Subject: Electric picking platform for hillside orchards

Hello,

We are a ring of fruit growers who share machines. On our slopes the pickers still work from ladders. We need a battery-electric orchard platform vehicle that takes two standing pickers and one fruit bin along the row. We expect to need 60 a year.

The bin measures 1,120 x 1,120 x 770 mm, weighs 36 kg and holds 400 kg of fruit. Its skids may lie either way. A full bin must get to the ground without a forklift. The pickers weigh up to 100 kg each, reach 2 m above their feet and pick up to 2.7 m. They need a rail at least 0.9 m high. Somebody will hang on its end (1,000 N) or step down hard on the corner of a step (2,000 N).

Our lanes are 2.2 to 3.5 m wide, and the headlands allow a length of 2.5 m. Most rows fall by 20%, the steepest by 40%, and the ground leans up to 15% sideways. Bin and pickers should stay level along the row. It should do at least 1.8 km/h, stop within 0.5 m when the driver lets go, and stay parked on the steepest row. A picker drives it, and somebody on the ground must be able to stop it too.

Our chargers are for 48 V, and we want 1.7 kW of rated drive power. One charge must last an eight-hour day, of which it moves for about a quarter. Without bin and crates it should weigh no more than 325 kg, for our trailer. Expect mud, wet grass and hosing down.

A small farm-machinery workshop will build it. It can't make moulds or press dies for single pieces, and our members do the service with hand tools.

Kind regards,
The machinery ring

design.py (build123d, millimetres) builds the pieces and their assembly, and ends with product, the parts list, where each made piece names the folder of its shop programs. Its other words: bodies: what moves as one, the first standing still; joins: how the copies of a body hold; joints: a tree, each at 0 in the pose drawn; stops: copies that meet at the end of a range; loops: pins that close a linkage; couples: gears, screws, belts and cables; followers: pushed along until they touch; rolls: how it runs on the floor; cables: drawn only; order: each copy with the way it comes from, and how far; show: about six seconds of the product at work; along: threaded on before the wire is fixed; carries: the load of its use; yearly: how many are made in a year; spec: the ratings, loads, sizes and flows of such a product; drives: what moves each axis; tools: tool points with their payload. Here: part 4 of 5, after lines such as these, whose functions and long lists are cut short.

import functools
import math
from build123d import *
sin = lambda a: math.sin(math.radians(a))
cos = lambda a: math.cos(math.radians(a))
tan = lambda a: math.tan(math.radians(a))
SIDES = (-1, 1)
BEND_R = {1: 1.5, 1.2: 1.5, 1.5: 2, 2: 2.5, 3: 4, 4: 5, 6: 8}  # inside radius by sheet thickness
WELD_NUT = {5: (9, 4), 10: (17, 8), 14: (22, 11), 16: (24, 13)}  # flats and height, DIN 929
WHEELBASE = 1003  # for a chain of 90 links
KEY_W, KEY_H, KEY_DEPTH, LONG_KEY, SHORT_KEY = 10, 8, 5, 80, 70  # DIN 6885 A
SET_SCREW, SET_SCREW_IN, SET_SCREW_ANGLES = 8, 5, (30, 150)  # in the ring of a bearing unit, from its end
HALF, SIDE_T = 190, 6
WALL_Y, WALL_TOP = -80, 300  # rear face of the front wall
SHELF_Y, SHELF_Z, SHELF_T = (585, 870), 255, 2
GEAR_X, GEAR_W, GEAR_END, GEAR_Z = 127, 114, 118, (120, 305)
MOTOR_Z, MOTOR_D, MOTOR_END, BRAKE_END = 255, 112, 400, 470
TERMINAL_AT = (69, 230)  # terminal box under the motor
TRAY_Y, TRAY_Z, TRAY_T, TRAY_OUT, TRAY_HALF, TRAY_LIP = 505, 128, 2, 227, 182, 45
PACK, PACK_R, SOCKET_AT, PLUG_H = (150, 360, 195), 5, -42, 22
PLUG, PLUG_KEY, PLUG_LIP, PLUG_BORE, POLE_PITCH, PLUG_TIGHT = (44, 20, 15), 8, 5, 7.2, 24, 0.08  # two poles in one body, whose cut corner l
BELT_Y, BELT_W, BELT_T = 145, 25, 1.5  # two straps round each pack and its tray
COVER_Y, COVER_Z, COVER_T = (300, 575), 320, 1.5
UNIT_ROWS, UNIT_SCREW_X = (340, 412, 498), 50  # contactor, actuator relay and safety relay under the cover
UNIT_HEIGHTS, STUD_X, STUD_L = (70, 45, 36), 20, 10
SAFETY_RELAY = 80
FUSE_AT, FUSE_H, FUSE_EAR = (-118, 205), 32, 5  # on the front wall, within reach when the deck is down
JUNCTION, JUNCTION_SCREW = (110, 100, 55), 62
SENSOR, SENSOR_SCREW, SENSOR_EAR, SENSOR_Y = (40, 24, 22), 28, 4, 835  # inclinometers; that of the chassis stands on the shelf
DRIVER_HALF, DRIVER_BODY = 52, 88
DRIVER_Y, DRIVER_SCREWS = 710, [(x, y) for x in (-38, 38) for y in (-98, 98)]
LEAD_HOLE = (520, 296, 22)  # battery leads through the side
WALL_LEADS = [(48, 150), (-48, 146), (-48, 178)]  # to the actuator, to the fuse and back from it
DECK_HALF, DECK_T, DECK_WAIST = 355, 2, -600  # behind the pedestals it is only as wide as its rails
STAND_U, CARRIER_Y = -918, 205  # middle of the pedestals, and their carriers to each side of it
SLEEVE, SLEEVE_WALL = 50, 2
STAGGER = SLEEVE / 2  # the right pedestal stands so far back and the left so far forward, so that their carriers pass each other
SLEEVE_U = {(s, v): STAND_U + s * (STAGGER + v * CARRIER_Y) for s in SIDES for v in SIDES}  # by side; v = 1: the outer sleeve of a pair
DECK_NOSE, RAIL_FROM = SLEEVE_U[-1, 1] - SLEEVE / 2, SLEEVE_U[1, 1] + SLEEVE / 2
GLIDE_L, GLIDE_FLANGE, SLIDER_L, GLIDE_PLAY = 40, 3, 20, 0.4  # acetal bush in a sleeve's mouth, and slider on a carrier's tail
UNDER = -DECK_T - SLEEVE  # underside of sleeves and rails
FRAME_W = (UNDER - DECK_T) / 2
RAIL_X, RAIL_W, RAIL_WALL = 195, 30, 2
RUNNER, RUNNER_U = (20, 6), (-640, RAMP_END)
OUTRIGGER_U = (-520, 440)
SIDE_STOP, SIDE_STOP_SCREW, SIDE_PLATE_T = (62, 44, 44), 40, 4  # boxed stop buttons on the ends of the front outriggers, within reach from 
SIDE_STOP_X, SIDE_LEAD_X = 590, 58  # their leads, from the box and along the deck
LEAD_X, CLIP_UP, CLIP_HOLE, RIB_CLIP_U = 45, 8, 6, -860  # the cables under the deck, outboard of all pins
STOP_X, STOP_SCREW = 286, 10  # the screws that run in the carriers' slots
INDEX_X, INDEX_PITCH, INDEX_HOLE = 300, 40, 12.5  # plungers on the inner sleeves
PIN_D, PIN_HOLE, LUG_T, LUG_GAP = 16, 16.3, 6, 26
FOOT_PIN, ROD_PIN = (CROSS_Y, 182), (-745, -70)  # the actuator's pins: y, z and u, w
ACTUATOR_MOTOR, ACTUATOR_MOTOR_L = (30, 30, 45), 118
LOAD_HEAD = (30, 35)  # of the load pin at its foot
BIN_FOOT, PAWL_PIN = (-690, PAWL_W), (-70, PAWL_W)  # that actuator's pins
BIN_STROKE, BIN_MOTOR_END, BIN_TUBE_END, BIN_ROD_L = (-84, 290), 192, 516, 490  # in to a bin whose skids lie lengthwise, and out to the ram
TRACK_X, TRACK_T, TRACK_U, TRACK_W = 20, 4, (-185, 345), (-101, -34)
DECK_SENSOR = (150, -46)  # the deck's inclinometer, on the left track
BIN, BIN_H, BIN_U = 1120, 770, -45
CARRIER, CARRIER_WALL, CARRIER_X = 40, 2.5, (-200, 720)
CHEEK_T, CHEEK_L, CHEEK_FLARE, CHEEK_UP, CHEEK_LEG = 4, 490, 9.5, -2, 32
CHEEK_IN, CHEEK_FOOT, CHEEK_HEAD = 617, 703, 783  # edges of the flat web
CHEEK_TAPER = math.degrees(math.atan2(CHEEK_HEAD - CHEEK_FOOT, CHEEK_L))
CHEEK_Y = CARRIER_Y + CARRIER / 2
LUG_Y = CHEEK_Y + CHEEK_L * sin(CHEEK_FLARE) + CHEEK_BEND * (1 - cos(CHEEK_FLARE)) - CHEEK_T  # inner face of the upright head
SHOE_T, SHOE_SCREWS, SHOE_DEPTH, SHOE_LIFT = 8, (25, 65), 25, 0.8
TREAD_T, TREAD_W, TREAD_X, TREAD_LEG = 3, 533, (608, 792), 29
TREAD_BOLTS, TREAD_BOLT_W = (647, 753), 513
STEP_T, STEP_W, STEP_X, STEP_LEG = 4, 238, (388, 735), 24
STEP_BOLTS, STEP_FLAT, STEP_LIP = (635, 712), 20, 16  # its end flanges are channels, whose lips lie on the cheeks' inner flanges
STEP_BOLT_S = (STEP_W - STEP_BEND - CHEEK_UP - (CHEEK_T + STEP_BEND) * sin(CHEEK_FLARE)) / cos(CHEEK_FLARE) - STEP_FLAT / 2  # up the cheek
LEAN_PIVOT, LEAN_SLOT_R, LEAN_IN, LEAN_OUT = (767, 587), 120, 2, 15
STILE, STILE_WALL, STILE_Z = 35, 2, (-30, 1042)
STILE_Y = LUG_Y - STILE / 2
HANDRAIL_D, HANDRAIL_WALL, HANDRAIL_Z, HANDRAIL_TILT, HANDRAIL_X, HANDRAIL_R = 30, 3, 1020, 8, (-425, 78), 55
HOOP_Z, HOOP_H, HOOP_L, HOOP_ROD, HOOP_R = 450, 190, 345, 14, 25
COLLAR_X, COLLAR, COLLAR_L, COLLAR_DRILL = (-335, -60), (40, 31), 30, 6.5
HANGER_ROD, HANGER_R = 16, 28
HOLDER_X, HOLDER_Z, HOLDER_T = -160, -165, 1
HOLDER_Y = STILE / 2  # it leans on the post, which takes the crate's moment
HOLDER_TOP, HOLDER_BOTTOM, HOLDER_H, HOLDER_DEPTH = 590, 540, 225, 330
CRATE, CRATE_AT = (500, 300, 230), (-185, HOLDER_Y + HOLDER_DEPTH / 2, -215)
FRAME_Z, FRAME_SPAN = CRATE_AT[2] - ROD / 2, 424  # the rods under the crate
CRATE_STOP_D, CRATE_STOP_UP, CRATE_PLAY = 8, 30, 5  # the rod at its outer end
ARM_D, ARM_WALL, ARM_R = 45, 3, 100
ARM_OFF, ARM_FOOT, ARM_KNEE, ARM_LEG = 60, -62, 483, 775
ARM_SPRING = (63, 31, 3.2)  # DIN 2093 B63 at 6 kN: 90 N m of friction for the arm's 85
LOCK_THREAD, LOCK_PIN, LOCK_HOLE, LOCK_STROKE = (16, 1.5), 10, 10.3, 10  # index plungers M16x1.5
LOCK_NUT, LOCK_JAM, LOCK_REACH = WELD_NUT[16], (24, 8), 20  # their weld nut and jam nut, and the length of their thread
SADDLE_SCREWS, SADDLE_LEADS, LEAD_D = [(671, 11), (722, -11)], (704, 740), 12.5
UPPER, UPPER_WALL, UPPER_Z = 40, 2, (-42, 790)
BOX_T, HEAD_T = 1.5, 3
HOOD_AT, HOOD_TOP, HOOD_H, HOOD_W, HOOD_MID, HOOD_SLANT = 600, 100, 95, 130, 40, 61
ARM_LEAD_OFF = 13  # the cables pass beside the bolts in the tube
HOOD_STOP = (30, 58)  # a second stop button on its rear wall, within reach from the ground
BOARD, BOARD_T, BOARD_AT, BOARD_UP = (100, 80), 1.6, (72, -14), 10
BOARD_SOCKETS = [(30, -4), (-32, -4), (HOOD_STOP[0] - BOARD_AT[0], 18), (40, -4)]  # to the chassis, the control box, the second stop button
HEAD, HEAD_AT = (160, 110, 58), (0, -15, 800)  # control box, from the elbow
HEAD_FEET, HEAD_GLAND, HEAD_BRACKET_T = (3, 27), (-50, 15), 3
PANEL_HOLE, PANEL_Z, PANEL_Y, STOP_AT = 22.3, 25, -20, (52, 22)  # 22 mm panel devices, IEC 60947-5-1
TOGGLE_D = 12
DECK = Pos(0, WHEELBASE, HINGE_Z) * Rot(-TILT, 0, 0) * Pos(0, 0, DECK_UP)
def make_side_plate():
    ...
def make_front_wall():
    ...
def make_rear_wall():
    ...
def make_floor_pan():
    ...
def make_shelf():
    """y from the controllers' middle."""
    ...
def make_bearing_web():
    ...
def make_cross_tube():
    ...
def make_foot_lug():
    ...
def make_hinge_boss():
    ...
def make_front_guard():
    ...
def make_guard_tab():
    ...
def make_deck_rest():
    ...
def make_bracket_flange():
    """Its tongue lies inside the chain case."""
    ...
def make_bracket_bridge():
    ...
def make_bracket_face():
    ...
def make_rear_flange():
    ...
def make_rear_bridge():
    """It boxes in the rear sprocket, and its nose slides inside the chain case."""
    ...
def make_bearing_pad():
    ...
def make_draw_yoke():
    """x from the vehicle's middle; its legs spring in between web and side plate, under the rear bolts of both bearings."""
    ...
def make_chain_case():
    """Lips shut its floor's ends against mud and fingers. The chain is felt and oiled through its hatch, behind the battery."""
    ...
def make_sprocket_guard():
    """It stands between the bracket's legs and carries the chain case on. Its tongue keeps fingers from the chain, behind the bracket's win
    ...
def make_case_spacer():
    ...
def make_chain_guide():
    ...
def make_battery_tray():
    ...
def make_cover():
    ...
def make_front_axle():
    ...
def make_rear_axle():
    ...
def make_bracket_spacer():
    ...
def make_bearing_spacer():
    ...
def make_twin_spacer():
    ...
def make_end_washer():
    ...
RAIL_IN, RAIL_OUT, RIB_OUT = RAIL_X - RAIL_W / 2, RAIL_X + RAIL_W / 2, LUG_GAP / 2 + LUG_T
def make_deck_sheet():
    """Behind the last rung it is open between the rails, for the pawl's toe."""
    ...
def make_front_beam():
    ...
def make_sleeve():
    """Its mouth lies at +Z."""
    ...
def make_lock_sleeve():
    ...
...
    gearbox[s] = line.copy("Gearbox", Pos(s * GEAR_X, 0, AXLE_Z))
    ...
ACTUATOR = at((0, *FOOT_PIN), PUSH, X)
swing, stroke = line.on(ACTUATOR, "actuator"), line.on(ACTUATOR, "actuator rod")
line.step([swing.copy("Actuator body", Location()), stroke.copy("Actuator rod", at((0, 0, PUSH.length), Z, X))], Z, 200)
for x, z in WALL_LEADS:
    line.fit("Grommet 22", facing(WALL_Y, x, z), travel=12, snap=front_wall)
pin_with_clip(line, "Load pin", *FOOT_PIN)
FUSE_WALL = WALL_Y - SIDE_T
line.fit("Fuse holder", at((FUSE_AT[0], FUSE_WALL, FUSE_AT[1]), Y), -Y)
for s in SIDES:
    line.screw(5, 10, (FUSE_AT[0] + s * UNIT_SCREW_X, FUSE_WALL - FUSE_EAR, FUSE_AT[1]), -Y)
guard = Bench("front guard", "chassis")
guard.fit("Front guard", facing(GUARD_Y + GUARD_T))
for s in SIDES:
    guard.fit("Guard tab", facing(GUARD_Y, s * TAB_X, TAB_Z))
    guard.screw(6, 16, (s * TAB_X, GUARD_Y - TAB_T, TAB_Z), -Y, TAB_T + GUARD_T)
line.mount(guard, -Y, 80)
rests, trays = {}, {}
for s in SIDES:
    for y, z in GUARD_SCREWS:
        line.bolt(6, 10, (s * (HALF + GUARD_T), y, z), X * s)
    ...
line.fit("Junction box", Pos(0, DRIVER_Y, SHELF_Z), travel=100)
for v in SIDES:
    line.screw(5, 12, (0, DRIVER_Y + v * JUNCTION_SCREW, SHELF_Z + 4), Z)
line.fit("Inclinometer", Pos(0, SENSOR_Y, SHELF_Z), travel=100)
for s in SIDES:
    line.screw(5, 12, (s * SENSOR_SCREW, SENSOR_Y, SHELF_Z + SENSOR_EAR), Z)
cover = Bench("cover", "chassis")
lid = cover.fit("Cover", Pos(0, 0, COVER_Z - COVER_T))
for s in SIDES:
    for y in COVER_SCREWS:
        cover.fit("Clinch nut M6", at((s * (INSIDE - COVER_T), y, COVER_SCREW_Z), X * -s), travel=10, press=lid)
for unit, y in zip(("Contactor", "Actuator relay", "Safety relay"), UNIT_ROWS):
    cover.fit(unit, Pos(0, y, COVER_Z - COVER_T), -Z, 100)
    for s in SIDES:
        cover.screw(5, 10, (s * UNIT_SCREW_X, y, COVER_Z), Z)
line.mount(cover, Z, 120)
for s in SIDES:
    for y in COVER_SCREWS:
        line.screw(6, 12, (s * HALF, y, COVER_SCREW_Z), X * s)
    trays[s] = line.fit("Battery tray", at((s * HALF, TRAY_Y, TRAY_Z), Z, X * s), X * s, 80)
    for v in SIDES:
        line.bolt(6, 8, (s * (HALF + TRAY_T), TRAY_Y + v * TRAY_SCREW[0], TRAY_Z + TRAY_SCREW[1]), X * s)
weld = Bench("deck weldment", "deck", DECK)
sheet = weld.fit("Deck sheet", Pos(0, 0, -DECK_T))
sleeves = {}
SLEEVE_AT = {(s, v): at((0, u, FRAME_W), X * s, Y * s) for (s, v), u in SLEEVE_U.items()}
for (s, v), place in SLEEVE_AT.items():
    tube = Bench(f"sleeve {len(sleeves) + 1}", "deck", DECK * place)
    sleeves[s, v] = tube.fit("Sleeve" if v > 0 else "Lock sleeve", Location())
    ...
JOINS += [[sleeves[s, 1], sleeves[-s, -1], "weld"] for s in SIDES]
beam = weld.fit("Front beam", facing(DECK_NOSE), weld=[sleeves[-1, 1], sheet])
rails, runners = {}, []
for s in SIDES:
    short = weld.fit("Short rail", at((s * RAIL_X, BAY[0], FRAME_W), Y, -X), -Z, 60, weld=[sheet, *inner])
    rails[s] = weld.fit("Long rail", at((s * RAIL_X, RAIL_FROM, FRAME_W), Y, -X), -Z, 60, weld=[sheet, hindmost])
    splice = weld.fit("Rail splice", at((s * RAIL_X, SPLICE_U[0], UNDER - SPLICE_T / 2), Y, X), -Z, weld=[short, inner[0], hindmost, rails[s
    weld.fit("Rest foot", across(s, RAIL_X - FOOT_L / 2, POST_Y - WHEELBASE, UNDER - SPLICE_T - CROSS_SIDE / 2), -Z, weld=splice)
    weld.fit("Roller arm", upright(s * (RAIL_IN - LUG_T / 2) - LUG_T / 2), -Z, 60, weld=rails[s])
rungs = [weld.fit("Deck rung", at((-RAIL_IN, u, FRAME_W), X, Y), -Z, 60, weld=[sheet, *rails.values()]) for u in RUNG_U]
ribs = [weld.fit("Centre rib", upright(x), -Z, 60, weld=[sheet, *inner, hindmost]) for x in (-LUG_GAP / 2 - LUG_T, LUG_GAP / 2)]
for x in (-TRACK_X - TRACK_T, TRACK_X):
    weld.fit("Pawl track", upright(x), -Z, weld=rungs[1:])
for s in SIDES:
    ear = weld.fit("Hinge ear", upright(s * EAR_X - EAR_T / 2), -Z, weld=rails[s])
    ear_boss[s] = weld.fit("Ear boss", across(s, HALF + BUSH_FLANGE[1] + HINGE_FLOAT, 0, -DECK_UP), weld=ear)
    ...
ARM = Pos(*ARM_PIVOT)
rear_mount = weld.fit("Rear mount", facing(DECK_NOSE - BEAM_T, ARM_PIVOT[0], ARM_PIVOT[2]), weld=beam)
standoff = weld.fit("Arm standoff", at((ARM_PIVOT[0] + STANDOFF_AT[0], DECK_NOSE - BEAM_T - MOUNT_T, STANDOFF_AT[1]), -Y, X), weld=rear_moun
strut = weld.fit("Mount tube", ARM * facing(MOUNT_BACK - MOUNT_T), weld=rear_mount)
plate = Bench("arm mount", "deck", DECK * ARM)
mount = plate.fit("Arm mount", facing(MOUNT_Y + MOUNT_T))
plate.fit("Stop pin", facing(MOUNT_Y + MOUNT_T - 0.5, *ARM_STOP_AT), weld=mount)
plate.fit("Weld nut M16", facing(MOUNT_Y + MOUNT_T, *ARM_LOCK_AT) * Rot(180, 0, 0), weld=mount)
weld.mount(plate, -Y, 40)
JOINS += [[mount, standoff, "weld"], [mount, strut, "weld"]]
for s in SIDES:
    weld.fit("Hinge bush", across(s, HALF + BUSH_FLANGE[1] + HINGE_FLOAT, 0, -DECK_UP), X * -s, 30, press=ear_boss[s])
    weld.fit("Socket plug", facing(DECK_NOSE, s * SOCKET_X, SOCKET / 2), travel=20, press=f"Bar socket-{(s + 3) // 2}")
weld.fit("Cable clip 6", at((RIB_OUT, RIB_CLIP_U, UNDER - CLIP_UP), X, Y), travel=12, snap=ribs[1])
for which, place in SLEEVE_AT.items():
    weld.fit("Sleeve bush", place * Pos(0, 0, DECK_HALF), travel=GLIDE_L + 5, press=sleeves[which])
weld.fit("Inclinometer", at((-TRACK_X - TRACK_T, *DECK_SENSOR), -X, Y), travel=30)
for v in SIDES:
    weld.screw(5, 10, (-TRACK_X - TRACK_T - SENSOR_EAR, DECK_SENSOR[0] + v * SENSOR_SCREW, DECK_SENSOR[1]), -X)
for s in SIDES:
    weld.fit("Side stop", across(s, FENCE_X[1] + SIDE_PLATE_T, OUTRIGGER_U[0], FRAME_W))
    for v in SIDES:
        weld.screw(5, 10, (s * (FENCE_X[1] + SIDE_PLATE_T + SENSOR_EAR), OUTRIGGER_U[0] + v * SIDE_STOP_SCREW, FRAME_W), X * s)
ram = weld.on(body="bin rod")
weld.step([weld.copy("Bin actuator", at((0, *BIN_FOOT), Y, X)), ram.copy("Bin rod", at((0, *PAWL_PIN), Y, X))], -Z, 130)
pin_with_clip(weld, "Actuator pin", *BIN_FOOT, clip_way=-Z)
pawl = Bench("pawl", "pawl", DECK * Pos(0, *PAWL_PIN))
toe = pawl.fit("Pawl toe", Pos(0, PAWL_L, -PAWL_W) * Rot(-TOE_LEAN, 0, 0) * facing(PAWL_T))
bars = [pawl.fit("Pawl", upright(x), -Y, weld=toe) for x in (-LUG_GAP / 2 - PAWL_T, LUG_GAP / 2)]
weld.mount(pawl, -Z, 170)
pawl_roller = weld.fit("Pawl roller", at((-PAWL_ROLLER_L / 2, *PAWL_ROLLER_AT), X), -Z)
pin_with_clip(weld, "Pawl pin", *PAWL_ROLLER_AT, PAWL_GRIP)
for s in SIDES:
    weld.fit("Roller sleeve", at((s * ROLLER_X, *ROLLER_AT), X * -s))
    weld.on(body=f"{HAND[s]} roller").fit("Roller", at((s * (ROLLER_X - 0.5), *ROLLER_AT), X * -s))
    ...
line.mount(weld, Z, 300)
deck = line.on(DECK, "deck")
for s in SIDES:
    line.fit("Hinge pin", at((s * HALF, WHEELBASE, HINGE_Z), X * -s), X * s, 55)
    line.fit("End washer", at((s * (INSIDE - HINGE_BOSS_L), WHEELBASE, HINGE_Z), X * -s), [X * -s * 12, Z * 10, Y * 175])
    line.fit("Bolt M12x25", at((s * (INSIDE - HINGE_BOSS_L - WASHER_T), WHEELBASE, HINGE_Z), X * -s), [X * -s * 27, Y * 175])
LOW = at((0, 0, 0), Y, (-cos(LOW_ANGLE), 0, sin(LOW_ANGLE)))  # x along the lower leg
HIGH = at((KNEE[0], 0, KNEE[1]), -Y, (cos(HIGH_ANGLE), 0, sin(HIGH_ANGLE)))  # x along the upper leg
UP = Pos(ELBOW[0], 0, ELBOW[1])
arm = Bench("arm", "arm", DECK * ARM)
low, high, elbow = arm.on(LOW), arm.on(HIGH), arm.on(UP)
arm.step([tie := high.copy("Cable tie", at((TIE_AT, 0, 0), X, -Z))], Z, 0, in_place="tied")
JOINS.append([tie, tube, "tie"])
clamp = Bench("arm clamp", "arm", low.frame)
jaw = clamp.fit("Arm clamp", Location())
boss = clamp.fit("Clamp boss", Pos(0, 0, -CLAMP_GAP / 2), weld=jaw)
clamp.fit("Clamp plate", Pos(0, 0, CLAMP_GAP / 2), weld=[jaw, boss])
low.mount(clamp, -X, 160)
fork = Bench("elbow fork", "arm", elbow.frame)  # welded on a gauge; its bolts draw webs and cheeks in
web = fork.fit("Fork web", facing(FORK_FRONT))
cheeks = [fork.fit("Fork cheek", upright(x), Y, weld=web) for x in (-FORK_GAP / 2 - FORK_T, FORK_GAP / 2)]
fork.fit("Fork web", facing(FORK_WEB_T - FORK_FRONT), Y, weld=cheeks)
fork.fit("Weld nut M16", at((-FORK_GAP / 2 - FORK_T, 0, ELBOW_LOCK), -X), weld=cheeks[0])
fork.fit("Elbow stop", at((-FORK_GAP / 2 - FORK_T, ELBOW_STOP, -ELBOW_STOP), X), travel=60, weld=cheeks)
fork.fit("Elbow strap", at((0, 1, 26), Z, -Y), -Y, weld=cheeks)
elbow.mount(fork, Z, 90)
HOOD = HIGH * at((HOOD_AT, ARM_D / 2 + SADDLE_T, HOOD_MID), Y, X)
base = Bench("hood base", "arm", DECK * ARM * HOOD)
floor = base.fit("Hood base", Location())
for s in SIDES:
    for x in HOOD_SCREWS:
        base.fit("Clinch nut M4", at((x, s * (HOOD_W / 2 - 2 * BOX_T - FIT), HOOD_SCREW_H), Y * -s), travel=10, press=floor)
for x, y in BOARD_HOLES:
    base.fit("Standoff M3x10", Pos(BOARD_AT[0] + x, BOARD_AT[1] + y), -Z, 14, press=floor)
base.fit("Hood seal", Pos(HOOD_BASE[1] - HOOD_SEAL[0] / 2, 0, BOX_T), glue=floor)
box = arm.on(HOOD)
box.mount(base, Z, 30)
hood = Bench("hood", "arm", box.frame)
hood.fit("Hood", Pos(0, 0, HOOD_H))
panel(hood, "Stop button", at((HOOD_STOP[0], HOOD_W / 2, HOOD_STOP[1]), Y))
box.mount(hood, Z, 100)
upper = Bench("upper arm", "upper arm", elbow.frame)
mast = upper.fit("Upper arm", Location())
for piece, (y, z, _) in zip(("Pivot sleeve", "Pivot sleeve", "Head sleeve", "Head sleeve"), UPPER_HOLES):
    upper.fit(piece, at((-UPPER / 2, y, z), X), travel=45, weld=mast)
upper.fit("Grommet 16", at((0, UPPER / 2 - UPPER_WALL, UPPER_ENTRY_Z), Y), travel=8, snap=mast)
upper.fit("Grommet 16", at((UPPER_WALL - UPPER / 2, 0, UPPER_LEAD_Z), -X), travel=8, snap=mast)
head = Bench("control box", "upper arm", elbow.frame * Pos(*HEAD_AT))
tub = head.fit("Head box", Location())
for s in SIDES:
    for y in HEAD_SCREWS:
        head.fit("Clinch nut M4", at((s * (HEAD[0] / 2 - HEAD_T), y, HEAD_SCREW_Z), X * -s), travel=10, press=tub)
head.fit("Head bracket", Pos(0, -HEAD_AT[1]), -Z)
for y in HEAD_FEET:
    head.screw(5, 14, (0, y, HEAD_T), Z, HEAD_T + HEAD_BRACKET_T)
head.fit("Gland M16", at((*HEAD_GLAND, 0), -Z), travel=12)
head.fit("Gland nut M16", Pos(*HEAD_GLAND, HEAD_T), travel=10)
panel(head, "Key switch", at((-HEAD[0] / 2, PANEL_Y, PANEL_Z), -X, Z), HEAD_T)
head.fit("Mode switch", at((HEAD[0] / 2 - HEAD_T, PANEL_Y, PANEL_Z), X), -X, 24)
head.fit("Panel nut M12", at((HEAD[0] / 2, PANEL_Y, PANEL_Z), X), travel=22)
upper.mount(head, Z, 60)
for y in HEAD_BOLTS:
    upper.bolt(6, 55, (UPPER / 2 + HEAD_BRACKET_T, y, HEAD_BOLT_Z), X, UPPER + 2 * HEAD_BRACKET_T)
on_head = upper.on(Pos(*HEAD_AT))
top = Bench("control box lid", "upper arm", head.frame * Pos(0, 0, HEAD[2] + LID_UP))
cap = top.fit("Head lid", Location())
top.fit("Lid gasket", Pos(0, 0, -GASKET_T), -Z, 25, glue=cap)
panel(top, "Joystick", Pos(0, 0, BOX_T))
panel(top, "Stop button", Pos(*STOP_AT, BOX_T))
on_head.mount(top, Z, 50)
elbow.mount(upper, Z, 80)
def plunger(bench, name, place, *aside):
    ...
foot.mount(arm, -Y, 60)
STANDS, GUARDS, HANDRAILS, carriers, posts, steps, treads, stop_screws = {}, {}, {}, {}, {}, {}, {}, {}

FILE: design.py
for s in SIDES:
    STANDS[s] = DECK * Pos(0, STAND_U + s * STAGGER, 0) * Rot(0, 0, 90 - 90 * s)
    stand = Bench(f"{HAND[s]} pedestal", f"{HAND[s]} pedestal", STANDS[s])
    tie = stand.fit("Carrier tie", at((CARRIER_X[1] - CARRIER / 2, 0, FRAME_W), Y, X))
    webs = {v: at((0, v * CHEEK_Y, CHEEK_UP), (0, -cos(CHEEK_FLARE), v * sin(CHEEK_FLARE)), X) for v in SIDES}
    shoes = {v: [] for v in SIDES}
    for v in SIDES:
        carriers[s, v] = stand.fit("Carrier" if v > 0 else "Carrier B", at((CARRIER_X[0], v * CARRIER_Y, FRAME_W), X, Y * v), -X, weld=tie)
        for x, taper, out in ((CHEEK_IN, 0, -1), (CHEEK_FOOT, CHEEK_TAPER, 1)):
            edge = webs[v] * Pos(x, 0) * Rot(0, 0, -taper) * Pos(out * (BEND_R[CHEEK_T] - SHOE_T / 2), SHOE_LIFT * (out > 0))
            stand.fit("Cheek shoe", edge * at((0, 0, 0), X * v, Y), Z, weld=carriers[s, v])
            shoes[v] += [(point_of(edge, (out * (SHOE_T / 2 + CHEEK_T), y, v * SHOE_DEPTH)), way_of(edge, X * out)) for y in SHOE_SCREWS]
    for v, piece in ((1, "Cheek A"), (-1, "Cheek B")):
        stand.fit(piece, webs[v], way_of(webs[v], Z * -v), 70)
        for point, out in shoes[v]:
            stand.screw(8, 12, point, out)
    step = Bench(f"{HAND[s]} step", stand.body, stand.frame)
    steps[s] = step.fit("Inner step", Pos(sum(STEP_X) / 2, 0, STEP_W - STEP_T))
    seats = [(point_of(webs[v], (x, STEP_BOLT_S, 0)), way_of(webs[v], Z * -v), v) for v in SIDES for x in STEP_BOLTS]
    for point, out, v in seats:
        step.fit("Clinch nut M8", at(point - out * (CHEEK_T + STEP_T), -out), [out * -14, Y * -v * 60, Z * -60], press=steps[s])
    stand.mount(step, -X, 150)
    for point, out, _ in seats:
        stand.screw(8, 20, point, out)
    treads[s] = stand.fit("Top tread", Pos(sum(TREAD_X) / 2, 0, TREAD_W - TREAD_T), travel=260)
    for v in SIDES:
        for x in TREAD_BOLTS:
            stand.screw(8, 20, (x, v * (LUG_Y + CHEEK_T), TREAD_BOLT_W), Y * v, CHEEK_T + TREAD_T, [Y * -v * 70, Z * -60, X * 200])

    GUARDS[s] = STANDS[s] * Pos(LEAN_PIVOT[0], 0, LEAN_PIVOT[1]) * Rot(0, -LEAN_IN, 0)
    frame = Bench(f"{HAND[s]} guard frame", f"{HAND[s]} guard", GUARDS[s])  # MAG welded
    RAIL = Pos(0, 0, HANDRAIL_Z) * Rot(0, -HANDRAIL_TILT, 0)
    rail = frame.fit("Handrail", RAIL)
    HANDRAILS[s] = rail, GUARDS[s] * RAIL
    for v in SIDES:
        posts[s, v] = frame.fit("Guard post", Pos(0, v * STILE_Y), way_of(RAIL, -X), 2 * STILE - HANDRAIL_X[0], weld=rail)
        for z in (0, LEAN_SLOT_R):
            frame.fit("Post sleeve", at((0, v * (STILE_Y - STILE / 2), z), Y * v), weld=posts[s, v])
        frame.fit("Knee hoop", at((-STILE / 2, v * STILE_Y, HOOP_Z), Y, -X), -X, weld=posts[s, v])
    for z in (HOOP_Z - HOOP_H / 2, HOOP_Z + HOOP_H / 2):
        frame.fit("Mid rail", at((0, 0, z), -Y, X), X, weld=[posts[s, v] for v in SIDES])
    for v in SIDES:
        frame.fit("Post cap", Pos(0, v * STILE_Y, STILE_Z[1]), travel=20, weld=posts[s, v])
        frame.fit("Rail plug", RAIL * at((HANDRAIL_X[0], v * STILE_Y, 0), -X), travel=20, press=rail)
    stand.mount(frame, Z, 220)
    for v in SIDES:
        stand.bolt(10, 55, (LEAN_PIVOT[0], v * (LUG_Y + CHEEK_T), LEAN_PIVOT[1]), Y * v, CHEEK_T + STILE)
        lock = Bench(stand.name, frame.body, GUARDS[s], stand.steps)
        lock.fit("Washer M10", at((0, v * (LUG_Y + CHEEK_T), LEAN_SLOT_R), Y * v), travel=10)
        lock.bolt(10, 55, (0, v * (LUG_Y + CHEEK_T + 2), LEAN_SLOT_R), Y * v, CHEEK_T + STILE + 2)
    line.mount(stand, X * s, DECK_HALF - CARRIER_X[0] + 30)
    for v in SIDES:  # the slider goes in from the sleeve's far end; without its stop screws the pedestal draws the bushes out with it
        far = deck.on(SLEEVE_AT[s, v])
        far.on(body=stand.body).fit("Carrier slider", at((0, 0, CARRIER_X[0]), -Z), travel=DECK_HALF + CARRIER_X[0] + GLIDE_L + 5, press=carriers[s, v])
        far.fit("Sleeve plug", at((0, 0, -DECK_HALF), -Z), travel=20, press=sleeves[s, v])
        stop_screws[s, v] = deck.bolt(STOP_SCREW, 20, (s * STOP_X, SLEEVE_U[s, v], UNDER - WELD_NUT[STOP_SCREW][1]), -Z)
    seat = Vector(s * INDEX_X, SLEEVE_U[s, -1] + s * (SLEEVE / 2 + LOCK_NUT[1]), FRAME_W)
    deck.fit("Jam nut M16", at(seat, Y * s), [Y * s * 10, Z * -70, X * s * 300])
    plunger(deck, f"{HAND[s]} width lock", at(seat + Y * s * LOCK_JAM[1], Y * s), Z * -70, X * s * 300)

    holder = Bench(f"{HAND[s]} holder", frame.body, GUARDS[s] * RAIL * Pos(0, s * STILE_Y))  # TIG welded: hanger and crate frame lie back to back on its sheet
    near = holder.fit("Holder half", at((HOLDER_X, s * HOLDER_Y, HOLDER_Z), Y * s, X * -s))
    down = Vector(0, s * (HOLDER_Y - HANGER_ROD / 2), FRAME_Z).normalized()
    hanger = holder.fit("Holder hanger", at(X * sum(COLLAR_X) / 2 + down * COLLAR[0] / 2, down.cross(X), down), Y * -s, weld=near)
    for x in COLLAR_X:
        holder.fit("Rail collar", at((x, 0, 0), X, Y), Z, weld=hanger)
    rods = holder.fit("Crate frame", at((CRATE_AT[0], s * (HOLDER_Y + HOLDER_DEPTH - HOLDER_T), FRAME_Z), Z, Y * -s), Y * s, 170, weld=near)
    end_rod = holder.fit("Crate stop", at((CRATE_AT[0] + (CRATE[0] + CRATE_STOP_D) / 2 + CRATE_PLAY, s * (HOLDER_Y + HOLDER_T), CRATE_AT[2] + CRATE_STOP_UP), Y * s), Z, weld=near)
    holder.fit("Holder half", at((HOLDER_X, s * (HOLDER_Y + HOLDER_DEPTH), HOLDER_Z), Y * -s, X * s), Y * s, 170, weld=[near, rods, end_rod])
    hung_on = Bench(line.name, frame.body, holder.frame, line.steps)
    hung_on.mount(holder, -X, 400)
    for x in COLLAR_X:  # these work as cross pins, and their lock nuts are only snug
        hung_on.screw(6, 50, (x, -s * COLLAR[0] / 2, 0), Y * -s, COLLAR[0])
    place = Pos(CRATE_AT[0], s * CRATE_AT[1], CRATE_AT[2])
    crate = hung_on.fit("Crate", place, travel=260, rests=rods)
    chute = hung_on.copy("Chute", place)
    hung_on.step([chute], Z, 0, in_place="threaded")
    JOINS.append([chute, crate, "rests"])

# ---------------------------------------------------------------- batteries and bin
for s in SIDES:
    pack = at((s * (HALF + TRAY_OUT - PACK[0] / 2), TRAY_Y, TRAY_Z + TRAY_T), Z, X * s)
    battery = line.copy("Battery", pack)
    line.steps.append({"put": [battery], "path": [Z * 52, X * s * 260]})
    JOINS.append([battery, trays[s], "rests"])
    for v in SIDES:
        line.step([belt := line.copy("Battery strap", at((s * HALF, TRAY_Y + v * BELT_Y, TRAY_Z), Y * -s, X * s))], Z, 0, in_place="tied")
        JOINS += [[belt, battery, "tie"], [belt, trays[s], "tie"]]
    line.fit("Battery plug", pack * Pos(SOCKET_AT, 0, PACK[2]), travel=18, press=battery)  # held by its contact springs and a latch
# The bin stands between its stops, its guides and the pawl's toe.
fruit_bin = deck.fit("Bin", Pos(0, BIN_U, RUNNER[1]), Z, 60, rests=runners)

# ================================================================ electrics
# 48 V rail: two 51.2 V packs in parallel, 42 A rated and 120 A peak, each through one keyed two-pole plug and 10 mm2 leads to the 100 A fuse, and by 16 mm2 to the contactor.
# Return: each pack to the controller on its side, and a 10 mm2 link between the two, so that one pack alone also drives both.
# Switched 48 V rail: from the contactor to each controller (10 mm2, 60 A peak) and to the actuator relay (2.5 mm2, self-resetting 10 A breaker, which also feeds the bin actuator).
# Control rail: 48 V, 1 A, from the fuse holder's 2 A tap through the junction box and the 20-core cable to the control board, and behind the key back to the safety relay and the sensors.
# 5 V rail: 0.1 A from the board's step-down converter, for its processor and the joystick; 3.3 V, 1 mA, from that for its tilt sensor.
# Motors: two 6 mm2 leads each from its controller. Brakes: a twin lead each from that controller's brake output, through a delayed contact of the safety relay.
# Controllers: a 4-core lead each from the junction box, with enable and speed (0.5 to 4.5 V, standstill at 2.5, a fault outside that).
# Deck actuator and its end switches: a twin lead from the relay pair, whose coils the board switches. Bin actuator: a 4-core lead from the junction box, with supply, out and in.
# Joystick, mode switch, key switch and upper stop button: the 14-core cable in the upper arm, to the board. Lower stop button: a 4-core lead in the hood.
# Side stop buttons: a 4-core lead each from the junction box, in series with the other two, tied to the outrigger and to the cable beside it.
# Stop: each button opens both channels of the safety relay, whose test pulses also find a short between cores. It takes the enables and the relays' coils off at once,
#   the controllers ramp down at 0.5 m/s2, and after 1.5 s it drops the contactor and breaks the brakes' leads, whatever the motors feed back.
# Enabling button: on the joystick, in the feed of both enables, both relay coils and the bin actuator's inputs, so that neither a knock nor the board alone moves anything.
# Ground slope: the inclinometer on the shelf. In every mode the drive is limited to 40% nose down, 20% nose up and 15% to the side, and to 1 km/h beyond 20%; from a limit it only creeps back.
# Deck lean: the board's sensor holds the deck between level and 3 degrees nose up, at 3 beyond 20%, and never nose down. It tips further only with the arm folded, on ground within 5 degrees.
# Pickers aboard: the switch of the deck's inclinometer opens the up relay's coil at 6 degrees nose up, and only the load pin bridges it, while it bears less than 1.7 kN.
#   Neither passes through the processor. The relay pair's mirror contacts go back to the board, which drops the contactor if one sticks.
# The leads of the units under the cover all come from its rear edge, so that it swings up with them.
def route(d, finish, *corners):
    """A cable through corners (body, point) or (body, point, radius); a bend has 3.5 diameters' radius if none is given."""
    points = [Vector(c[1]) for c in corners]
    ways = [(b - a).normalized() for a, b in zip(points, points[1:])]
    through = [[corners[0][0], points[0], ways[0]]]
    for (body, _, *radius), point, before, after in zip(corners[1:], points[1:], ways, ways[1:]):
        cut = max((radius[0] if radius else 3.5 * d) * tan(before.get_angle(after) / 2), 2)
        through += [[body, point - before * cut, before], [body, point + after * cut, after]]
    return {"d": d, "finish": finish, "through": through + [[corners[-1][0], points[-1], ways[-1]]]}


def along(body, frame, *points):
    return [(body, point_of(frame, p[:3]), *p[3:]) for p in points]


def lead(d, finish, *points):
    return route(d, finish, *along("chassis", Location(), *points))


RED, DARK = "red rubber", "black rubber"
CONTACTOR_Y, RELAY_Y, CUT_Y = UNIT_ROWS
CONTACTOR_Z, RELAY_Z, CUT_Z = (COVER_Z - COVER_T - height - STUD_L for height in UNIT_HEIGHTS)
PLUG_X, PLUG_Z = HALF + TRAY_OUT - PACK[0] / 2 + SOCKET_AT, TRAY_Z + TRAY_T + PACK[2] + PLUG_H
DRIVER_FACE, DROP_X, (HOLE_Y, HOLE_Z, _) = DRIVER_Y - DRIVER_BODY, HALF + 28, LEAD_HOLE
BOX_FACE, BOX_BACK, CUT_FACE, SIGNAL_Z = DRIVER_Y - JUNCTION[1] / 2, DRIVER_Y + JUNCTION[1] / 2, CUT_Y + SAFETY_RELAY / 2, SHELF_Z + 28
(PUSH_X, PUSH_Z), (IN_X, IN_Z), (OUT_X, OUT_Z) = WALL_LEADS
FUSE_STUD_Y, LOOP_Y, TURN_Y = FUSE_WALL - FUSE_H - STUD_L, FUSE_WALL - 80, CUT_FACE + 17
to_fuse = lambda stud: [(FUSE_AT[0] + stud * STUD_X, y, FUSE_AT[1]) for y in (LOOP_Y, FUSE_STUD_Y)]
CABLES = []
for s in SIDES:
    from_pack = lambda pole: [(s * (PLUG_X - pole * POLE_PITCH / 2), TRAY_Y, PLUG_Z - PLUG_H - PLUG[2]), (s * (PLUG_X - pole * POLE_PITCH / 2), TRAY_Y, PLUG_Z + 34 - 6 * pole),
                              (s * DROP_X, HOLE_Y + 4 * pole, PLUG_Z + 34 - 6 * pole), (s * DROP_X, HOLE_Y + 4 * pole, HOLE_Z)]
    CABLES += [
        lead(7, RED, *from_pack(-1), (s * 100, HOLE_Y - 4, HOLE_Z), (s * 100, HOLE_Y - 4, 128), (IN_X + 4 * s, 250, 128), (IN_X + 4 * s, 0, IN_Z), (IN_X + 4 * s, LOOP_Y, IN_Z), *to_fuse(-1)),
        lead(7, DARK, *from_pack(1), (s * 155, HOLE_Y + 4, HOLE_Z), (s * 155, DRIVER_FACE, HOLE_Z)),
        lead(7, RED, (-STUD_X, CONTACTOR_Y, CONTACTOR_Z), (-STUD_X, CONTACTOR_Y, 185), (s * 60, 480, 185), (s * 90, 560, 275), (s * 90, DRIVER_FACE, 275)),
        *[lead(6, finish, (s * x, DRIVER_FACE, 275), (s * x, 565, 275), (s * x, 495, MOTOR_Z - TERMINAL_AT[0]), (s * x, GEAR_END + TERMINAL_AT[1] + 30, MOTOR_Z - TERMINAL_AT[0]))
          for x, finish in ((GEAR_X - 12, RED), (GEAR_X + 12, DARK))],
        lead(4, DARK, (s * GEAR_X, DRIVER_FACE, 290), (s * GEAR_X, TURN_Y, 290), (s * 28, TURN_Y, 290), (s * 28, CUT_FACE, 290)),
        lead(4, DARK, (s * STUD_X, CUT_Y, CUT_Z), (s * STUD_X, CUT_Y, MOTOR_Z), (s * GEAR_X, CUT_Y, MOTOR_Z), (s * GEAR_X, BRAKE_END, MOTOR_Z)),
        lead(5, DARK, (s * JUNCTION[0] / 2, DRIVER_Y, SIGNAL_Z), (s * (GEAR_X - DRIVER_HALF), DRIVER_Y, SIGNAL_Z)),
    ]
BOARD_TOP = BOARD_UP + BOARD_T + 7  # of its sockets
SOCKETS = [(BOARD_AT[0] + x, BOARD_AT[1] + y) for x, y in BOARD_SOCKETS]
IN_ARM, IN_HEAD = DECK * ARM, DECK * ARM * UP * Pos(*HEAD_AT)
LEAD_W, SENSOR_X, LOAD_X = UNDER - CLIP_UP, -TRACK_X - TRACK_T - SENSOR[2] / 2, -RIB_OUT - 20
to_hinge = lambda x: along("chassis", Location(), (x, BOX_BACK, SIGNAL_Z), (x, 880, SIGNAL_Z), (x, 940, 290), (x, WHEELBASE + 60, 290))
CABLES += [
    lead(7, DARK, (-GEAR_X, DRIVER_FACE, 307), (-GEAR_X, 590, 307), (GEAR_X, 590, 307), (GEAR_X, DRIVER_FACE, 307)),
    lead(8, RED, (STUD_X, CONTACTOR_Y, CONTACTOR_Z), (STUD_X, CONTACTOR_Y, 200), (STUD_X, TURN_Y, 200), (0, TURN_Y, 140), (OUT_X - 2, 150, OUT_Z - 1), (OUT_X - 2, LOOP_Y, OUT_Z - 1, 24), *to_fuse(1)),
    lead(4, RED, (-STUD_X, CONTACTOR_Y + 4, CONTACTOR_Z), (-STUD_X, CONTACTOR_Y + 4, 220), (-STUD_X, RELAY_Y, 220), (-STUD_X, RELAY_Y, RELAY_Z)),
    lead(4, DARK, (-100, DRIVER_FACE, 297), (-100, 590, 297), (-56, 545, 297), (-56, RELAY_Y, 297), (-38, RELAY_Y, 297)),
    lead(4, DARK, (-15, BOX_FACE, SIGNAL_Z), (-15, 600, SIGNAL_Z), (-55, 560, SIGNAL_Z), (-55, CONTACTOR_Y, SIGNAL_Z), (-35, CONTACTOR_Y, SIGNAL_Z)),
    lead(5, DARK, (15, BOX_FACE, SIGNAL_Z), (15, 600, SIGNAL_Z), (58, 560, SIGNAL_Z), (58, RELAY_Y, SIGNAL_Z), (38, RELAY_Y, SIGNAL_Z)),
    lead(6, DARK, (0, BOX_FACE, 272), (0, 590, 272), (0, 560, 300), (0, CUT_FACE, 300)),
    lead(3, RED, (-22, BOX_FACE, 292), (-22, 578, 292), (-45, TURN_Y, 228), (-45, 380, 228), (OUT_X + 4.5, 280, OUT_Z + 3), (OUT_X + 4.5, FUSE_WALL - 22, OUT_Z + 3),
         (FUSE_AT[0] + 55, FUSE_WALL - 22, FUSE_AT[1]), (FUSE_AT[0] + 40, FUSE_WALL - 22, FUSE_AT[1])),
    route(7, DARK, *along("chassis", Location(), (STUD_X, RELAY_Y, RELAY_Z), (STUD_X, RELAY_Y, 225), (PUSH_X, TURN_Y, 215), (PUSH_X, TURN_Y, PUSH_Z),
                          (PUSH_X, WALL_Y - 30, PUSH_Z), (175, WALL_Y - 30, PUSH_Z)),
          *along("actuator", ACTUATOR, (175, *ACTUATOR_MOTOR[1:]), (ACTUATOR_MOTOR[0] + ACTUATOR_MOTOR_L, *ACTUATOR_MOTOR[1:]))),
    lead(4, DARK, (0, BOX_BACK, SHELF_Z + 13), (0, SENSOR_Y - SENSOR[1] / 2, SHELF_Z + 13)),
    lead(4, DARK, (LOAD_X, FOOT_PIN[0] + LOAD_HEAD[0] / 2, FOOT_PIN[1]), (LOAD_X, LOOP_Y, FOOT_PIN[1]), (OUT_X + 4.3, FUSE_WALL - 25, OUT_Z - 4.2), (OUT_X + 4.3, WALL_Y + 25, OUT_Z - 4.2),
         (-34, 10, 185), (-34, 280, 185), (-34, 380, 205), (-10, 470, 205), (-10, 570, 205), (-10, 570, SHELF_Z + 10), (-10, BOX_FACE, SHELF_Z + 10)),
    route(4, DARK, *to_hinge(SENSOR_X), *along("deck", DECK, (SENSOR_X, 40, DECK_SENSOR[1]), (SENSOR_X, DECK_SENSOR[0] - SENSOR[0] / 2, DECK_SENSOR[1]))),
    *[route(4, DARK, *along("chassis", Location(), (s * 44, BOX_BACK, 298), (s * 44, 790, 298), (s * SIDE_LEAD_X, 850, 290), (s * SIDE_LEAD_X, WHEELBASE + 60, 290)),
            *along("deck", DECK, (s * SIDE_LEAD_X, 30, LEAD_W), (s * SIDE_LEAD_X, OUTRIGGER_U[0], LEAD_W - 6), (s * SIDE_STOP_X, OUTRIGGER_U[0], LEAD_W - 6),
                   (s * SIDE_STOP_X, OUTRIGGER_U[0], FRAME_W - SIDE_STOP[1] / 2))) for s in SIDES],
    route(7, DARK, *to_hinge(-LEAD_X), *along("deck", DECK, (-LEAD_X, 30, LEAD_W), (-LEAD_X, -420, LEAD_W), (-10, -475, -30), (-10, BIN_FOOT[0] + BIN_MOTOR_END, -30))),

    route(8, DARK, *to_hinge(LEAD_X), *along("deck", DECK, (LEAD_X, 30, LEAD_W), (LEAD_X, DECK_NOSE - 10, LEAD_W)),
          *along("arm", IN_ARM * LOW, (ARM_FOOT - 75, ARM_OFF + 70, 40), (ARM_FOOT - 50, ARM_OFF, ARM_LEAD_OFF), (120, ARM_OFF, ARM_LEAD_OFF), (ARM_KNEE, ARM_OFF, 0, ARM_R)),
          *along("arm", IN_ARM * HIGH, (600, -ARM_LEAD_OFF, 0), (SADDLE_LEADS[0], -ARM_LEAD_OFF, 0)),
          *along("arm", IN_ARM * HOOD, (SADDLE_LEADS[0] - HOOD_AT, HOOD_MID, 62), (*SOCKETS[0], 62), (*SOCKETS[0], BOARD_TOP))),
    route(6.5, DARK, *along("arm", IN_ARM * HOOD, (*SOCKETS[1], BOARD_TOP), (*SOCKETS[1], 58), (90, 8, 58), (SADDLE_LEADS[1] - HOOD_AT, HOOD_MID, 14)),
          *along("arm", IN_ARM * HIGH, (SADDLE_LEADS[1], -ARM_LEAD_OFF, 0), (ARM_LEG + 20, -ARM_LEAD_OFF, 0, 20)),
          *along("arm", IN_ARM * UP, (-9, 45, -53)),  # a loop inside the elbow, which folding only slackens
          *along("upper arm", IN_ARM * UP, (0, 80, 30), (0, 65, UPPER_ENTRY_Z), (0, -8, UPPER_ENTRY_Z), (8, 0, 300), (8, 0, UPPER_LEAD_Z), (HEAD_GLAND[0], 0, UPPER_LEAD_Z)),
          *along("upper arm", IN_HEAD, (*HEAD_GLAND, 34), (-9, 3, 34))),
    route(4, DARK, *along("arm", IN_ARM * HOOD, (*SOCKETS[3], BOARD_TOP), (*SOCKETS[3], 62), (SOCKETS[3][0], HOOD_MID, 62),
                          (SADDLE_LEADS[0] - HOOD_AT + 2, HOOD_MID, BOX_T))),  # the signal cores leave the 20-core cable's sheath at the hood's floor
    route(4, DARK, *along("arm", IN_ARM * HOOD, (*SOCKETS[2], BOARD_TOP), (*SOCKETS[2], HOOD_STOP[1]), (HOOD_STOP[0], HOOD_W / 2 - 36, HOOD_STOP[1]))),
    *[route(3, DARK, *along("upper arm", IN_HEAD, *points)) for points in (
        [(-7, -7, 29), (-24, PANEL_Y, PANEL_Z), (36 - HEAD[0] / 2, PANEL_Y, PANEL_Z)],
        [(7, -7, 29), (30, PANEL_Y, PANEL_Z), (HEAD[0] / 2 - HEAD_T - 20, PANEL_Y, PANEL_Z)],
        [(9, 4, 32), (STOP_AT[0] - 9, STOP_AT[1] - 4, 32)])],
]


def copies(name, piece):
    return [place * piece for place in PLACES[name]]


if __name__ == "__main__":
    assembly = Compound(children=[
        *copies("Side plate", make_side_plate()),  # Side plate
        *copies("Front wall", make_front_wall()),  # Front wall
        *copies("Shelf", make_shelf()),  # Shelf
        *copies("Weld nut M5", make_weld_nut(5)),  # Weld nut M5
        *copies("Floor pan", make_floor_pan()),  # Floor pan
        *copies("Cross tube", make_cross_tube()),  # Cross tube
        *copies("Rear wall", make_rear_wall()),  # Rear wall
        *copies("Bearing web", make_bearing_web()),  # Bearing web
        *copies("Foot lug", make_foot_lug()),  # Foot lug
        *copies("Hinge boss", make_hinge_boss()),  # Hinge boss
        *copies("Gearbox", make_gearbox()),  # Gearbox
        *copies("Gear output", make_gear_output()),  # Gear output
        *copies("Motor", make_motor()),  # Motor
        *copies("Brake", make_brake()),  # Brake
        *copies("Bolt M8x20", make_bolt(8, 20)),  # Bolt M8x20
        *copies("Front axle", make_front_axle()),  # Front axle
        *copies("Key 10x8x80", make_key(LONG_KEY)),  # Key 10x8x80
        *copies("Key 10x8x70", make_key(SHORT_KEY)),  # Key 10x8x70
        *copies("End washer", make_end_washer()),  # End washer
        *copies("Bolt M12x25", make_bolt(12, 25)),  # Bolt M12x25
        *copies("Bearing housing", make_bearing_housing()),  # Bearing housing
        *copies("Bearing ring", make_bearing_ring()),  # Bearing ring
        *copies("Locking ring", make_locking_ring()),  # Locking ring
        *copies("Set screw M8x8", make_set_screw(SET_SCREW)),  # Set screw M8x8
        *copies("Circlip 35", make_circlip()),  # Circlip 35
        *copies("Draw yoke", make_draw_yoke()),  # Draw yoke
        *copies("Washer M14", make_washer(14)),  # Washer M14
        *copies("Bolt M14x45", make_bolt(14, 45)),  # Bolt M14x45
        *copies("Lock nut M14", make_lock_nut(14)),  # Lock nut M14
        *copies("Bearing spacer", make_bearing_spacer()),  # Bearing spacer
        *copies("Rear axle", make_rear_axle()),  # Rear axle
        *copies("Sprocket", make_sprocket()),  # Sprocket
        *copies("Chain", make_chain()),  # Chain
        *copies("Chain guide", make_chain_guide()),  # Chain guide
        *copies("Bolt M10x80", make_bolt(10, 80)),  # Bolt M10x80
        *copies("Lock nut M10", make_lock_nut(10)),  # Lock nut M10
        *copies("Bracket spacer", make_bracket_spacer()),  # Bracket spacer
        *copies("Bracket flange", make_bracket_flange()),  # Bracket flange
        *copies("Sprocket guard", make_sprocket_guard()),  # Sprocket guard
        *copies("Bracket bridge", make_bracket_bridge()),  # Bracket bridge
        *copies("Bracket face", make_bracket_face()),  # Bracket face
        *copies("Weld nut M14", make_weld_nut(14)),  # Weld nut M14
        *copies("Bolt M14x30", make_bolt(14, 30)),  # Bolt M14x30
        *copies("Bolt M10x25", make_bolt(10, 25)),  # Bolt M10x25
        *copies("Bolt M10x30", make_bolt(10, 30)),  # Bolt M10x30
        *copies("Rear flange", make_rear_flange()),  # Rear flange
        *copies("Rear bridge", make_rear_bridge()),  # Rear bridge
        *copies("Bearing pad", make_bearing_pad()),  # Bearing pad
        *copies("Bolt M14x25", make_bolt(14, 25)),  # Bolt M14x25
        *copies("Bolt M10x16", make_bolt(10, 16)),  # Bolt M10x16
        *copies("Chain case", make_chain_case()),  # Chain case
        *copies("Case spacer", make_case_spacer()),  # Case spacer
        *copies("Hatch plug", make_hatch_plug()),  # Hatch plug
        *copies("Bolt M8x80", make_bolt(8, 80)),  # Bolt M8x80
        *copies("Actuator body", make_actuator_body()),  # Actuator body
        *copies("Actuator rod", make_actuator_rod()),  # Actuator rod
        *copies("Grommet 22", make_grommet(LEAD_HOLE[2], SIDE_T)),  # Grommet 22
        *copies("Load pin", make_load_pin()),  # Load pin
        *copies("Actuator pin", make_actuator_pin()),  # Actuator pin
        *copies("E-clip 12", make_e_clip()),  # E-clip 12
        *copies("Front guard", make_front_guard()),  # Front guard
        *copies("Guard tab", make_guard_tab()),  # Guard tab
        *copies("Screw M6x16", make_screw(6, 16)),  # Screw M6x16
        *copies("Lock nut M6", make_lock_nut(6)),  # Lock nut M6
        *copies("Bolt M6x10", make_bolt(6, 10)),  # Bolt M6x10
        *copies("Deck rest", make_deck_rest()),  # Deck rest
        *copies("Bolt M6x30", make_bolt(6, 30)),  # Bolt M6x30
        *copies("Controller", make_controller()),  # Controller
        *copies("Screw M5x12", make_screw(5, 12)),  # Screw M5x12
        *copies("Junction box", make_junction_box()),  # Junction box
        *copies("Inclinometer", make_inclinometer()),  # Inclinometer
        *copies("Side stop", make_side_stop()),  # Side stop
        *copies("Cover", make_cover()),  # Cover
        *copies("Clinch nut M6", make_clinch_nut(6)),  # Clinch nut M6
        *copies("Contactor", make_contactor()),  # Contactor
        *copies("Screw M5x10", make_screw(5, 10)),  # Screw M5x10
        *copies("Actuator relay", make_actuator_relay()),  # Actuator relay
        *copies("Safety relay", make_safety_relay()),  # Safety relay
        *copies("Fuse holder", make_fuse_holder()),  # Fuse holder
        *copies("Screw M6x12", make_screw(6, 12)),  # Screw M6x12
        *copies("Battery tray", make_battery_tray()),  # Battery tray
        *copies("Bolt M6x8", make_bolt(6, 8)),  # Bolt M6x8
        *copies("Deck sheet", make_deck_sheet()),  # Deck sheet
        *copies("Sleeve", make_sleeve()),  # Sleeve
        *copies("Lock sleeve", make_lock_sleeve()),  # Lock sleeve
        *copies("Sleeve bush", make_sleeve_bush()),  # Sleeve bush
        *copies("Sleeve plug", make_sleeve_plug()),  # Sleeve plug
        *copies("Weld nut M10", make_weld_nut(10)),  # Weld nut M10
        *copies("Front beam", make_front_beam()),  # Front beam
        *copies("Short rail", make_short_rail()),  # Short rail
        *copies("Rest foot", make_rest_foot()),  # Rest foot
        *copies("Long rail", make_long_rail()),  # Long rail
        *copies("Rail splice", make_rail_splice()),  # Rail splice
        *copies("Roller arm", make_roller_arm()),  # Roller arm
        *copies("Deck rung", make_deck_rung()),  # Deck rung
        *copies("Centre rib", make_centre_rib()),  # Centre rib
        *copies("Hinge ear", make_hinge_ear()),  # Hinge ear
        *copies("Ear boss", make_ear_boss()),  # Ear boss
        *copies("Outrigger", make_outrigger()),  # Outrigger
        *copies("Bin guide", make_bin_guide()),  # Bin guide
        *copies("Stop pin", make_stop_pin()),  # Stop pin
        *copies("Runner", make_runner()),  # Runner
        *copies("Bin stop", make_bin_stop()),  # Bin stop
        *copies("Stop plate", make_stop_plate()),  # Stop plate
        *copies("Bar socket", make_bar_socket()),  # Bar socket
        *copies("Rear mount", make_rear_mount()),  # Rear mount
        *copies("Arm standoff", make_arm_standoff()),  # Arm standoff
        *copies("Mount tube", make_mount_tube()),  # Mount tube
        *copies("Arm mount", make_arm_mount()),  # Arm mount
        *copies("Weld nut M16", make_weld_nut(16)),  # Weld nut M16
        *copies("Hinge bush", make_hinge_bush()),  # Hinge bush
        *copies("Socket plug", make_socket_plug()),  # Socket plug
        *copies("Cable clip 2", make_cable_clip(RAIL_WALL, CLIP_UP)),  # Cable clip 2
        *copies("Cable clip 6", make_cable_clip(LUG_T, LEAD_X - RIB_OUT)),  # Cable clip 6
        *copies("Hinge pin", make_hinge_pin()),  # Hinge pin
        *copies("Pawl track", make_pawl_track()),  # Pawl track
        *copies("Bin actuator", make_bin_actuator()),  # Bin actuator
        *copies("Bin rod", make_bin_rod()),  # Bin rod
        *copies("Pawl", make_pawl()),  # Pawl
        *copies("Pawl toe", make_pawl_toe()),  # Pawl toe
        *copies("Track roller", make_track_roller()),  # Track roller
        *copies("Pawl pin", make_pawl_pin()),  # Pawl pin
        *copies("Pawl roller", make_pawl_roller()),  # Pawl roller
        *copies("Roller sleeve", make_roller_sleeve()),  # Roller sleeve
        *copies("Roller", make_roller()),  # Roller
        *copies("Washer M10", make_washer(10)),  # Washer M10
        *copies("Bolt M10x55", make_bolt(10, 55)),  # Bolt M10x55
        *copies("Inner tyre", make_inner_tyre()),  # Inner tyre
        *copies("Inner rim", make_inner_rim()),  # Inner rim
        *copies("Twin spacer", make_twin_spacer()),  # Twin spacer
        *copies("Outer tyre", make_outer_tyre()),  # Outer tyre
        *copies("Outer rim", make_outer_rim()),  # Outer rim
        *copies("Cranked tube", make_cranked_tube()),  # Cranked tube
        *copies("Clamp sleeve", make_clamp_sleeve()),  # Clamp sleeve
        *copies("Saddle sleeve", make_saddle_sleeve()),  # Saddle sleeve
        *copies("Bumper ring", make_bumper_ring()),  # Bumper ring
        *copies("Grip sleeve", make_grip_sleeve()),  # Grip sleeve
        *copies("Cable tie", make_cable_tie()),  # Cable tie
        *copies("Arm clamp", make_arm_clamp()),  # Arm clamp
        *copies("Clamp boss", make_clamp_boss()),  # Clamp boss
        *copies("Clamp plate", make_clamp_plate()),  # Clamp plate
        *copies("Arm plug", make_arm_plug()),  # Arm plug
        *copies("Bolt M10x65", make_bolt(10, 65)),  # Bolt M10x65
        *copies("Elbow saddle", make_elbow_saddle()),  # Elbow saddle
        *copies("Fork web", make_fork_web()),  # Fork web
        *copies("Fork cheek", make_fork_cheek()),  # Fork cheek
        *copies("Elbow stop", make_elbow_stop()),  # Elbow stop
        *copies("Elbow strap", make_elbow_strap()),  # Elbow strap
        *copies("Bolt M8x65", make_bolt(8, 65)),  # Bolt M8x65
        *copies("Lock nut M8", make_lock_nut(8)),  # Lock nut M8
        *copies("Bolt M8x75", make_bolt(8, 75)),  # Bolt M8x75
        *copies("Hood base", make_hood_base()),  # Hood base
        *copies("Clinch nut M4", make_clinch_nut(4)),  # Clinch nut M4
        *copies("Standoff M3x10", make_standoff()),  # Standoff M3x10
        *copies("Hood seal", make_hood_seal()),  # Hood seal
        *copies("Screw M4x6", make_screw(4, 6)),  # Screw M4x6
        *copies("Cable bush", make_cable_bush()),  # Cable bush
        *copies("Control board", make_control_board()),  # Control board
        *copies("Screw M3x6", make_screw(3, 6)),  # Screw M3x6
        *copies("Hood", make_hood()),  # Hood
        *copies("Screw M4x8", make_screw(4, 8)),  # Screw M4x8
        *copies("Upper arm", make_upper_arm()),  # Upper arm
        *copies("Pivot sleeve", make_pivot_sleeve()),  # Pivot sleeve
        *copies("Head sleeve", make_head_sleeve()),  # Head sleeve
        *copies("Grommet 16", make_grommet(UPPER_LEAD_D, UPPER_WALL)),  # Grommet 16
        *copies("Head box", make_head_box()),  # Head box
        *copies("Head bracket", make_head_bracket()),  # Head bracket
        *copies("Screw M5x14", make_screw(5, 14)),  # Screw M5x14
        *copies("Lock nut M5", make_lock_nut(5)),  # Lock nut M5
        *copies("Gland M16", make_gland()),  # Gland M16
        *copies("Gland nut M16", make_plain_nut(21, 16, 5)),  # Gland nut M16
        *copies("Key switch", make_key_switch()),  # Key switch
        *copies("Panel nut M22", make_plain_nut(27, 22, 6)),  # Panel nut M22
        *copies("Mode switch", make_mode_switch()),  # Mode switch
        *copies("Panel nut M12", make_plain_nut(15, TOGGLE_D, 2.5)),  # Panel nut M12
        *copies("Bolt M6x55", make_bolt(6, 55)),  # Bolt M6x55
        *copies("Head lid", make_head_lid()),  # Head lid
        *copies("Lid gasket", make_lid_gasket()),  # Lid gasket
        *copies("Joystick", make_joystick()),  # Joystick
        *copies("Stop button", make_stop_button()),  # Stop button
        *copies("Elbow disc", make_elbow_disc()),  # Elbow disc
        *copies("Disc spring 20", make_disc_spring(20, 10.2, 1.2)),  # Disc spring 20
        *copies("Bolt M10x70", make_bolt(10, 70)),  # Bolt M10x70
        *copies("Plunger body", make_plunger_body()),  # Plunger body
        *copies("Plunger pin", make_plunger_pin()),  # Plunger pin
        *copies("Base disc", make_base_disc()),  # Base disc
        *copies("Arm pin", make_arm_pin()),  # Arm pin
        *copies("Disc spring 63", make_disc_spring(*ARM_SPRING)),  # Disc spring 63
        *copies("Carrier tie", make_carrier_tie()),  # Carrier tie
        *copies("Carrier", make_carrier()),  # Carrier
        *copies("Carrier B", make_carrier_b()),  # Carrier B
        *copies("Carrier slider", make_carrier_slider()),  # Carrier slider
        *copies("Cheek shoe", make_cheek_shoe()),  # Cheek shoe
        *copies("Cheek A", make_cheek_a()),  # Cheek A
        *copies("Screw M8x12", make_screw(8, 12)),  # Screw M8x12
        *copies("Cheek B", make_cheek_b()),  # Cheek B
        *copies("Inner step", make_inner_step()),  # Inner step
        *copies("Clinch nut M8", make_clinch_nut(8, PLUG_TIGHT)),  # Clinch nut M8
        *copies("Screw M8x20", make_screw(8, 20)),  # Screw M8x20
        *copies("Top tread", make_top_tread()),  # Top tread
        *copies("Handrail", make_handrail()),  # Handrail
        *copies("Guard post", make_guard_post()),  # Guard post
        *copies("Post sleeve", make_post_sleeve()),  # Post sleeve
        *copies("Knee hoop", make_knee_hoop()),  # Knee hoop
        *copies("Mid rail", make_mid_rail()),  # Mid rail
        *copies("Post cap", make_post_cap()),  # Post cap
        *copies("Rail plug", make_rail_plug()),  # Rail plug
        *copies("Jam nut M16", make_plain_nut(LOCK_JAM[0], LOCK_THREAD[0], LOCK_JAM[1])),  # Jam nut M16
        *copies("Bolt M10x20", make_bolt(10, 20)),  # Bolt M10x20
        *copies("Holder half", make_holder_half()),  # Holder half
        *copies("Holder hanger", make_holder_hanger()),  # Holder hanger
        *copies("Rail collar", make_rail_collar()),  # Rail collar
        *copies("Crate frame", make_crate_frame()),  # Crate frame
        *copies("Crate stop", make_crate_stop()),  # Crate stop
        *copies("Screw M6x50", make_screw(6, 50)),  # Screw M6x50
        *copies("Crate", make_crate()),  # Crate
        *copies("Chute", make_chute()),  # Chute
        *copies("Battery", make_battery()),  # Battery
        *copies("Battery strap", make_battery_strap()),  # Battery strap
        *copies("Battery plug", make_battery_plug()),  # Battery plug
        *copies("Bin", make_bin()),  # Bin
    ])

STEEL, STRONG, ALU = "mild steel S235", "structural steel S355", "aluminium 5052-H32"
BLACK, GREEN, ZINC, BARE, WHITE, GREY = "#1c1d20 paint", "#3fae4e paint", "zinc steel", "aluminium", "#e4e6e8 paint", "#a4a5ab paint"
MADE = [
    (STRONG, BLACK, ["Side plate", "Front wall", "Rear wall", "Bearing web", "Cross tube", "Foot lug", "Hinge boss", "Rear flange", "Rear bridge", "Bearing pad", "Clamp plate", "Clamp boss"]),
    (STEEL, BLACK, ["Floor pan", "Shelf", "Front guard", "Chain case", "Case spacer", "Battery tray", "Cover", "Arm clamp", "Elbow saddle", "Head bracket"]),
    (STEEL, ZINC, ["Guard tab", "Deck rest", "Bracket bridge", "Bracket face", "Sprocket guard", "Draw yoke", "Bracket spacer", "Bearing spacer", "Twin spacer", "End washer",
                   "Deck sheet", "Front beam", "Runner", "Bin stop", "Stop plate", "Bin guide", "Bar socket", "Roller sleeve", "Elbow strap"]),
    (STRONG, ZINC, ["Bracket flange", "Sleeve", "Lock sleeve", "Long rail", "Short rail", "Deck rung", "Centre rib", "Hinge ear", "Ear boss", "Rest foot", "Rail splice", "Outrigger",
                    "Pawl", "Pawl toe", "Pawl track", "Roller arm",
                    "Arm mount", "Rear mount", "Arm standoff", "Mount tube", "Stop pin", "Carrier", "Carrier B", "Carrier tie", "Cheek shoe", "Fork web", "Fork cheek", "Elbow stop"]),
    ("alloy steel 42CrMo4", "blackened steel", ["Front axle", "Rear axle"]),  # bar as sold, quenched and tempered
    ("steel C45", ZINC, ["Hinge pin", "Actuator pin", "Pawl pin", "Arm pin"]),
    ("phosphor bronze", "bronze", ["Hinge bush", "Track roller", "Pawl roller"]),
    ("acetal (POM)", "white plastic", ["Chain guide"]),
    ("acetal (POM)", "black plastic", ["Elbow disc"]),
    ("phenolic laminate", "black plastic", ["Base disc"]),
    (STRONG, GREEN, ["Cranked tube", "Clamp sleeve", "Saddle sleeve", "Upper arm", "Pivot sleeve", "Head sleeve"]),
    ("rubber EPDM", "black rubber", ["Grip sleeve", "Bumper ring"]),
    ("foam", "black rubber", ["Lid gasket", "Hood seal"]),
    (ALU, BARE, ["Cheek A", "Cheek B", "Top tread", "Inner step", "Head box", "Head lid"]),
    (STRONG, WHITE, ["Guard post", "Post cap", "Post sleeve", "Mid rail", "Handrail", "Knee hoop"]),
    (STRONG, GREY, ["Holder hanger", "Rail collar", "Crate frame", "Crate stop"]),
    ("steel DC01", GREY, ["Holder half"]),
    (ALU, GREY, ["Hood", "Hood base"]),
    ("FR4", "green plastic", ["Control board"]),
]


def thread(d, pitch, start, end, male=False):
    return {"male": male, "d": d, "pitch": pitch, "from": tuple(start), "to": tuple(end)}


def bought(name, finish, grams, material="steel", **more):
    return {"bought": name, "finish": finish, "material": material, "grams": grams, **more}


GEAR_MOTOR = "bevel and spur gear motor 48 V DC 0.85 kW 3000 rpm, gearbox 115:1, hollow shaft 35, spring brake 5 N m"
SCREW_ACTUATOR = "self-locking screw actuator 48 V DC 250 W 10 kN, stroke 350, safety nut, hand crank socket, adjustable end switches, IP65"

BIN_ACTUATOR = "self-locking screw actuator 48 V DC 120 W 2.5 kN, stroke 400, built-in controller with current limit, hand crank socket, adjustable end switches, IP66"
INNER_WHEEL, OUTER_WHEEL = "wheel 16x6.50-8 tractor tread, keyed hub 35", "wheel 16x8.50-8 high-lug tractor tread, keyed hub 35"
PLUNGER = "spring index plunger M16x1.5 with rest position, hardened pin 10, stroke 10"
FLANGE_BEARING = "flange bearing unit UCFL207, sealed"
EARS = [thread(5, 0.8, (s * UNIT_SCREW_X, 0, 0), (s * UNIT_SCREW_X, 0, -8)) for s in SIDES]  # brass inserts
BARREL = [thread(22, 1.5, (0, 0, 0), (0, 0, -12), True)]
BOUGHT = {
    "Gearbox": bought(GEAR_MOTOR, "aluminium", 7500, "aluminium", threads=[thread(d, 1.25 if d == 8 else 1.5, p, Vector(p) - Vector(out) * 22) for d, p, out in GEAR_TAPS]),
    "Gear output": bought(GEAR_MOTOR, "steel", 1100),
    "Motor": bought(GEAR_MOTOR, "#9a9ca6 paint", 9000),
    "Brake": bought(GEAR_MOTOR, "black paint", 1900),
    "Actuator body": bought(SCREW_ACTUATOR, "aluminium", 4900, "aluminium"),
    "Actuator rod": bought(SCREW_ACTUATOR, "chrome", 1100),
    "Bin actuator": bought(BIN_ACTUATOR, "aluminium", 2100, "aluminium"),
    "Bin rod": bought(BIN_ACTUATOR, "chrome", 600),
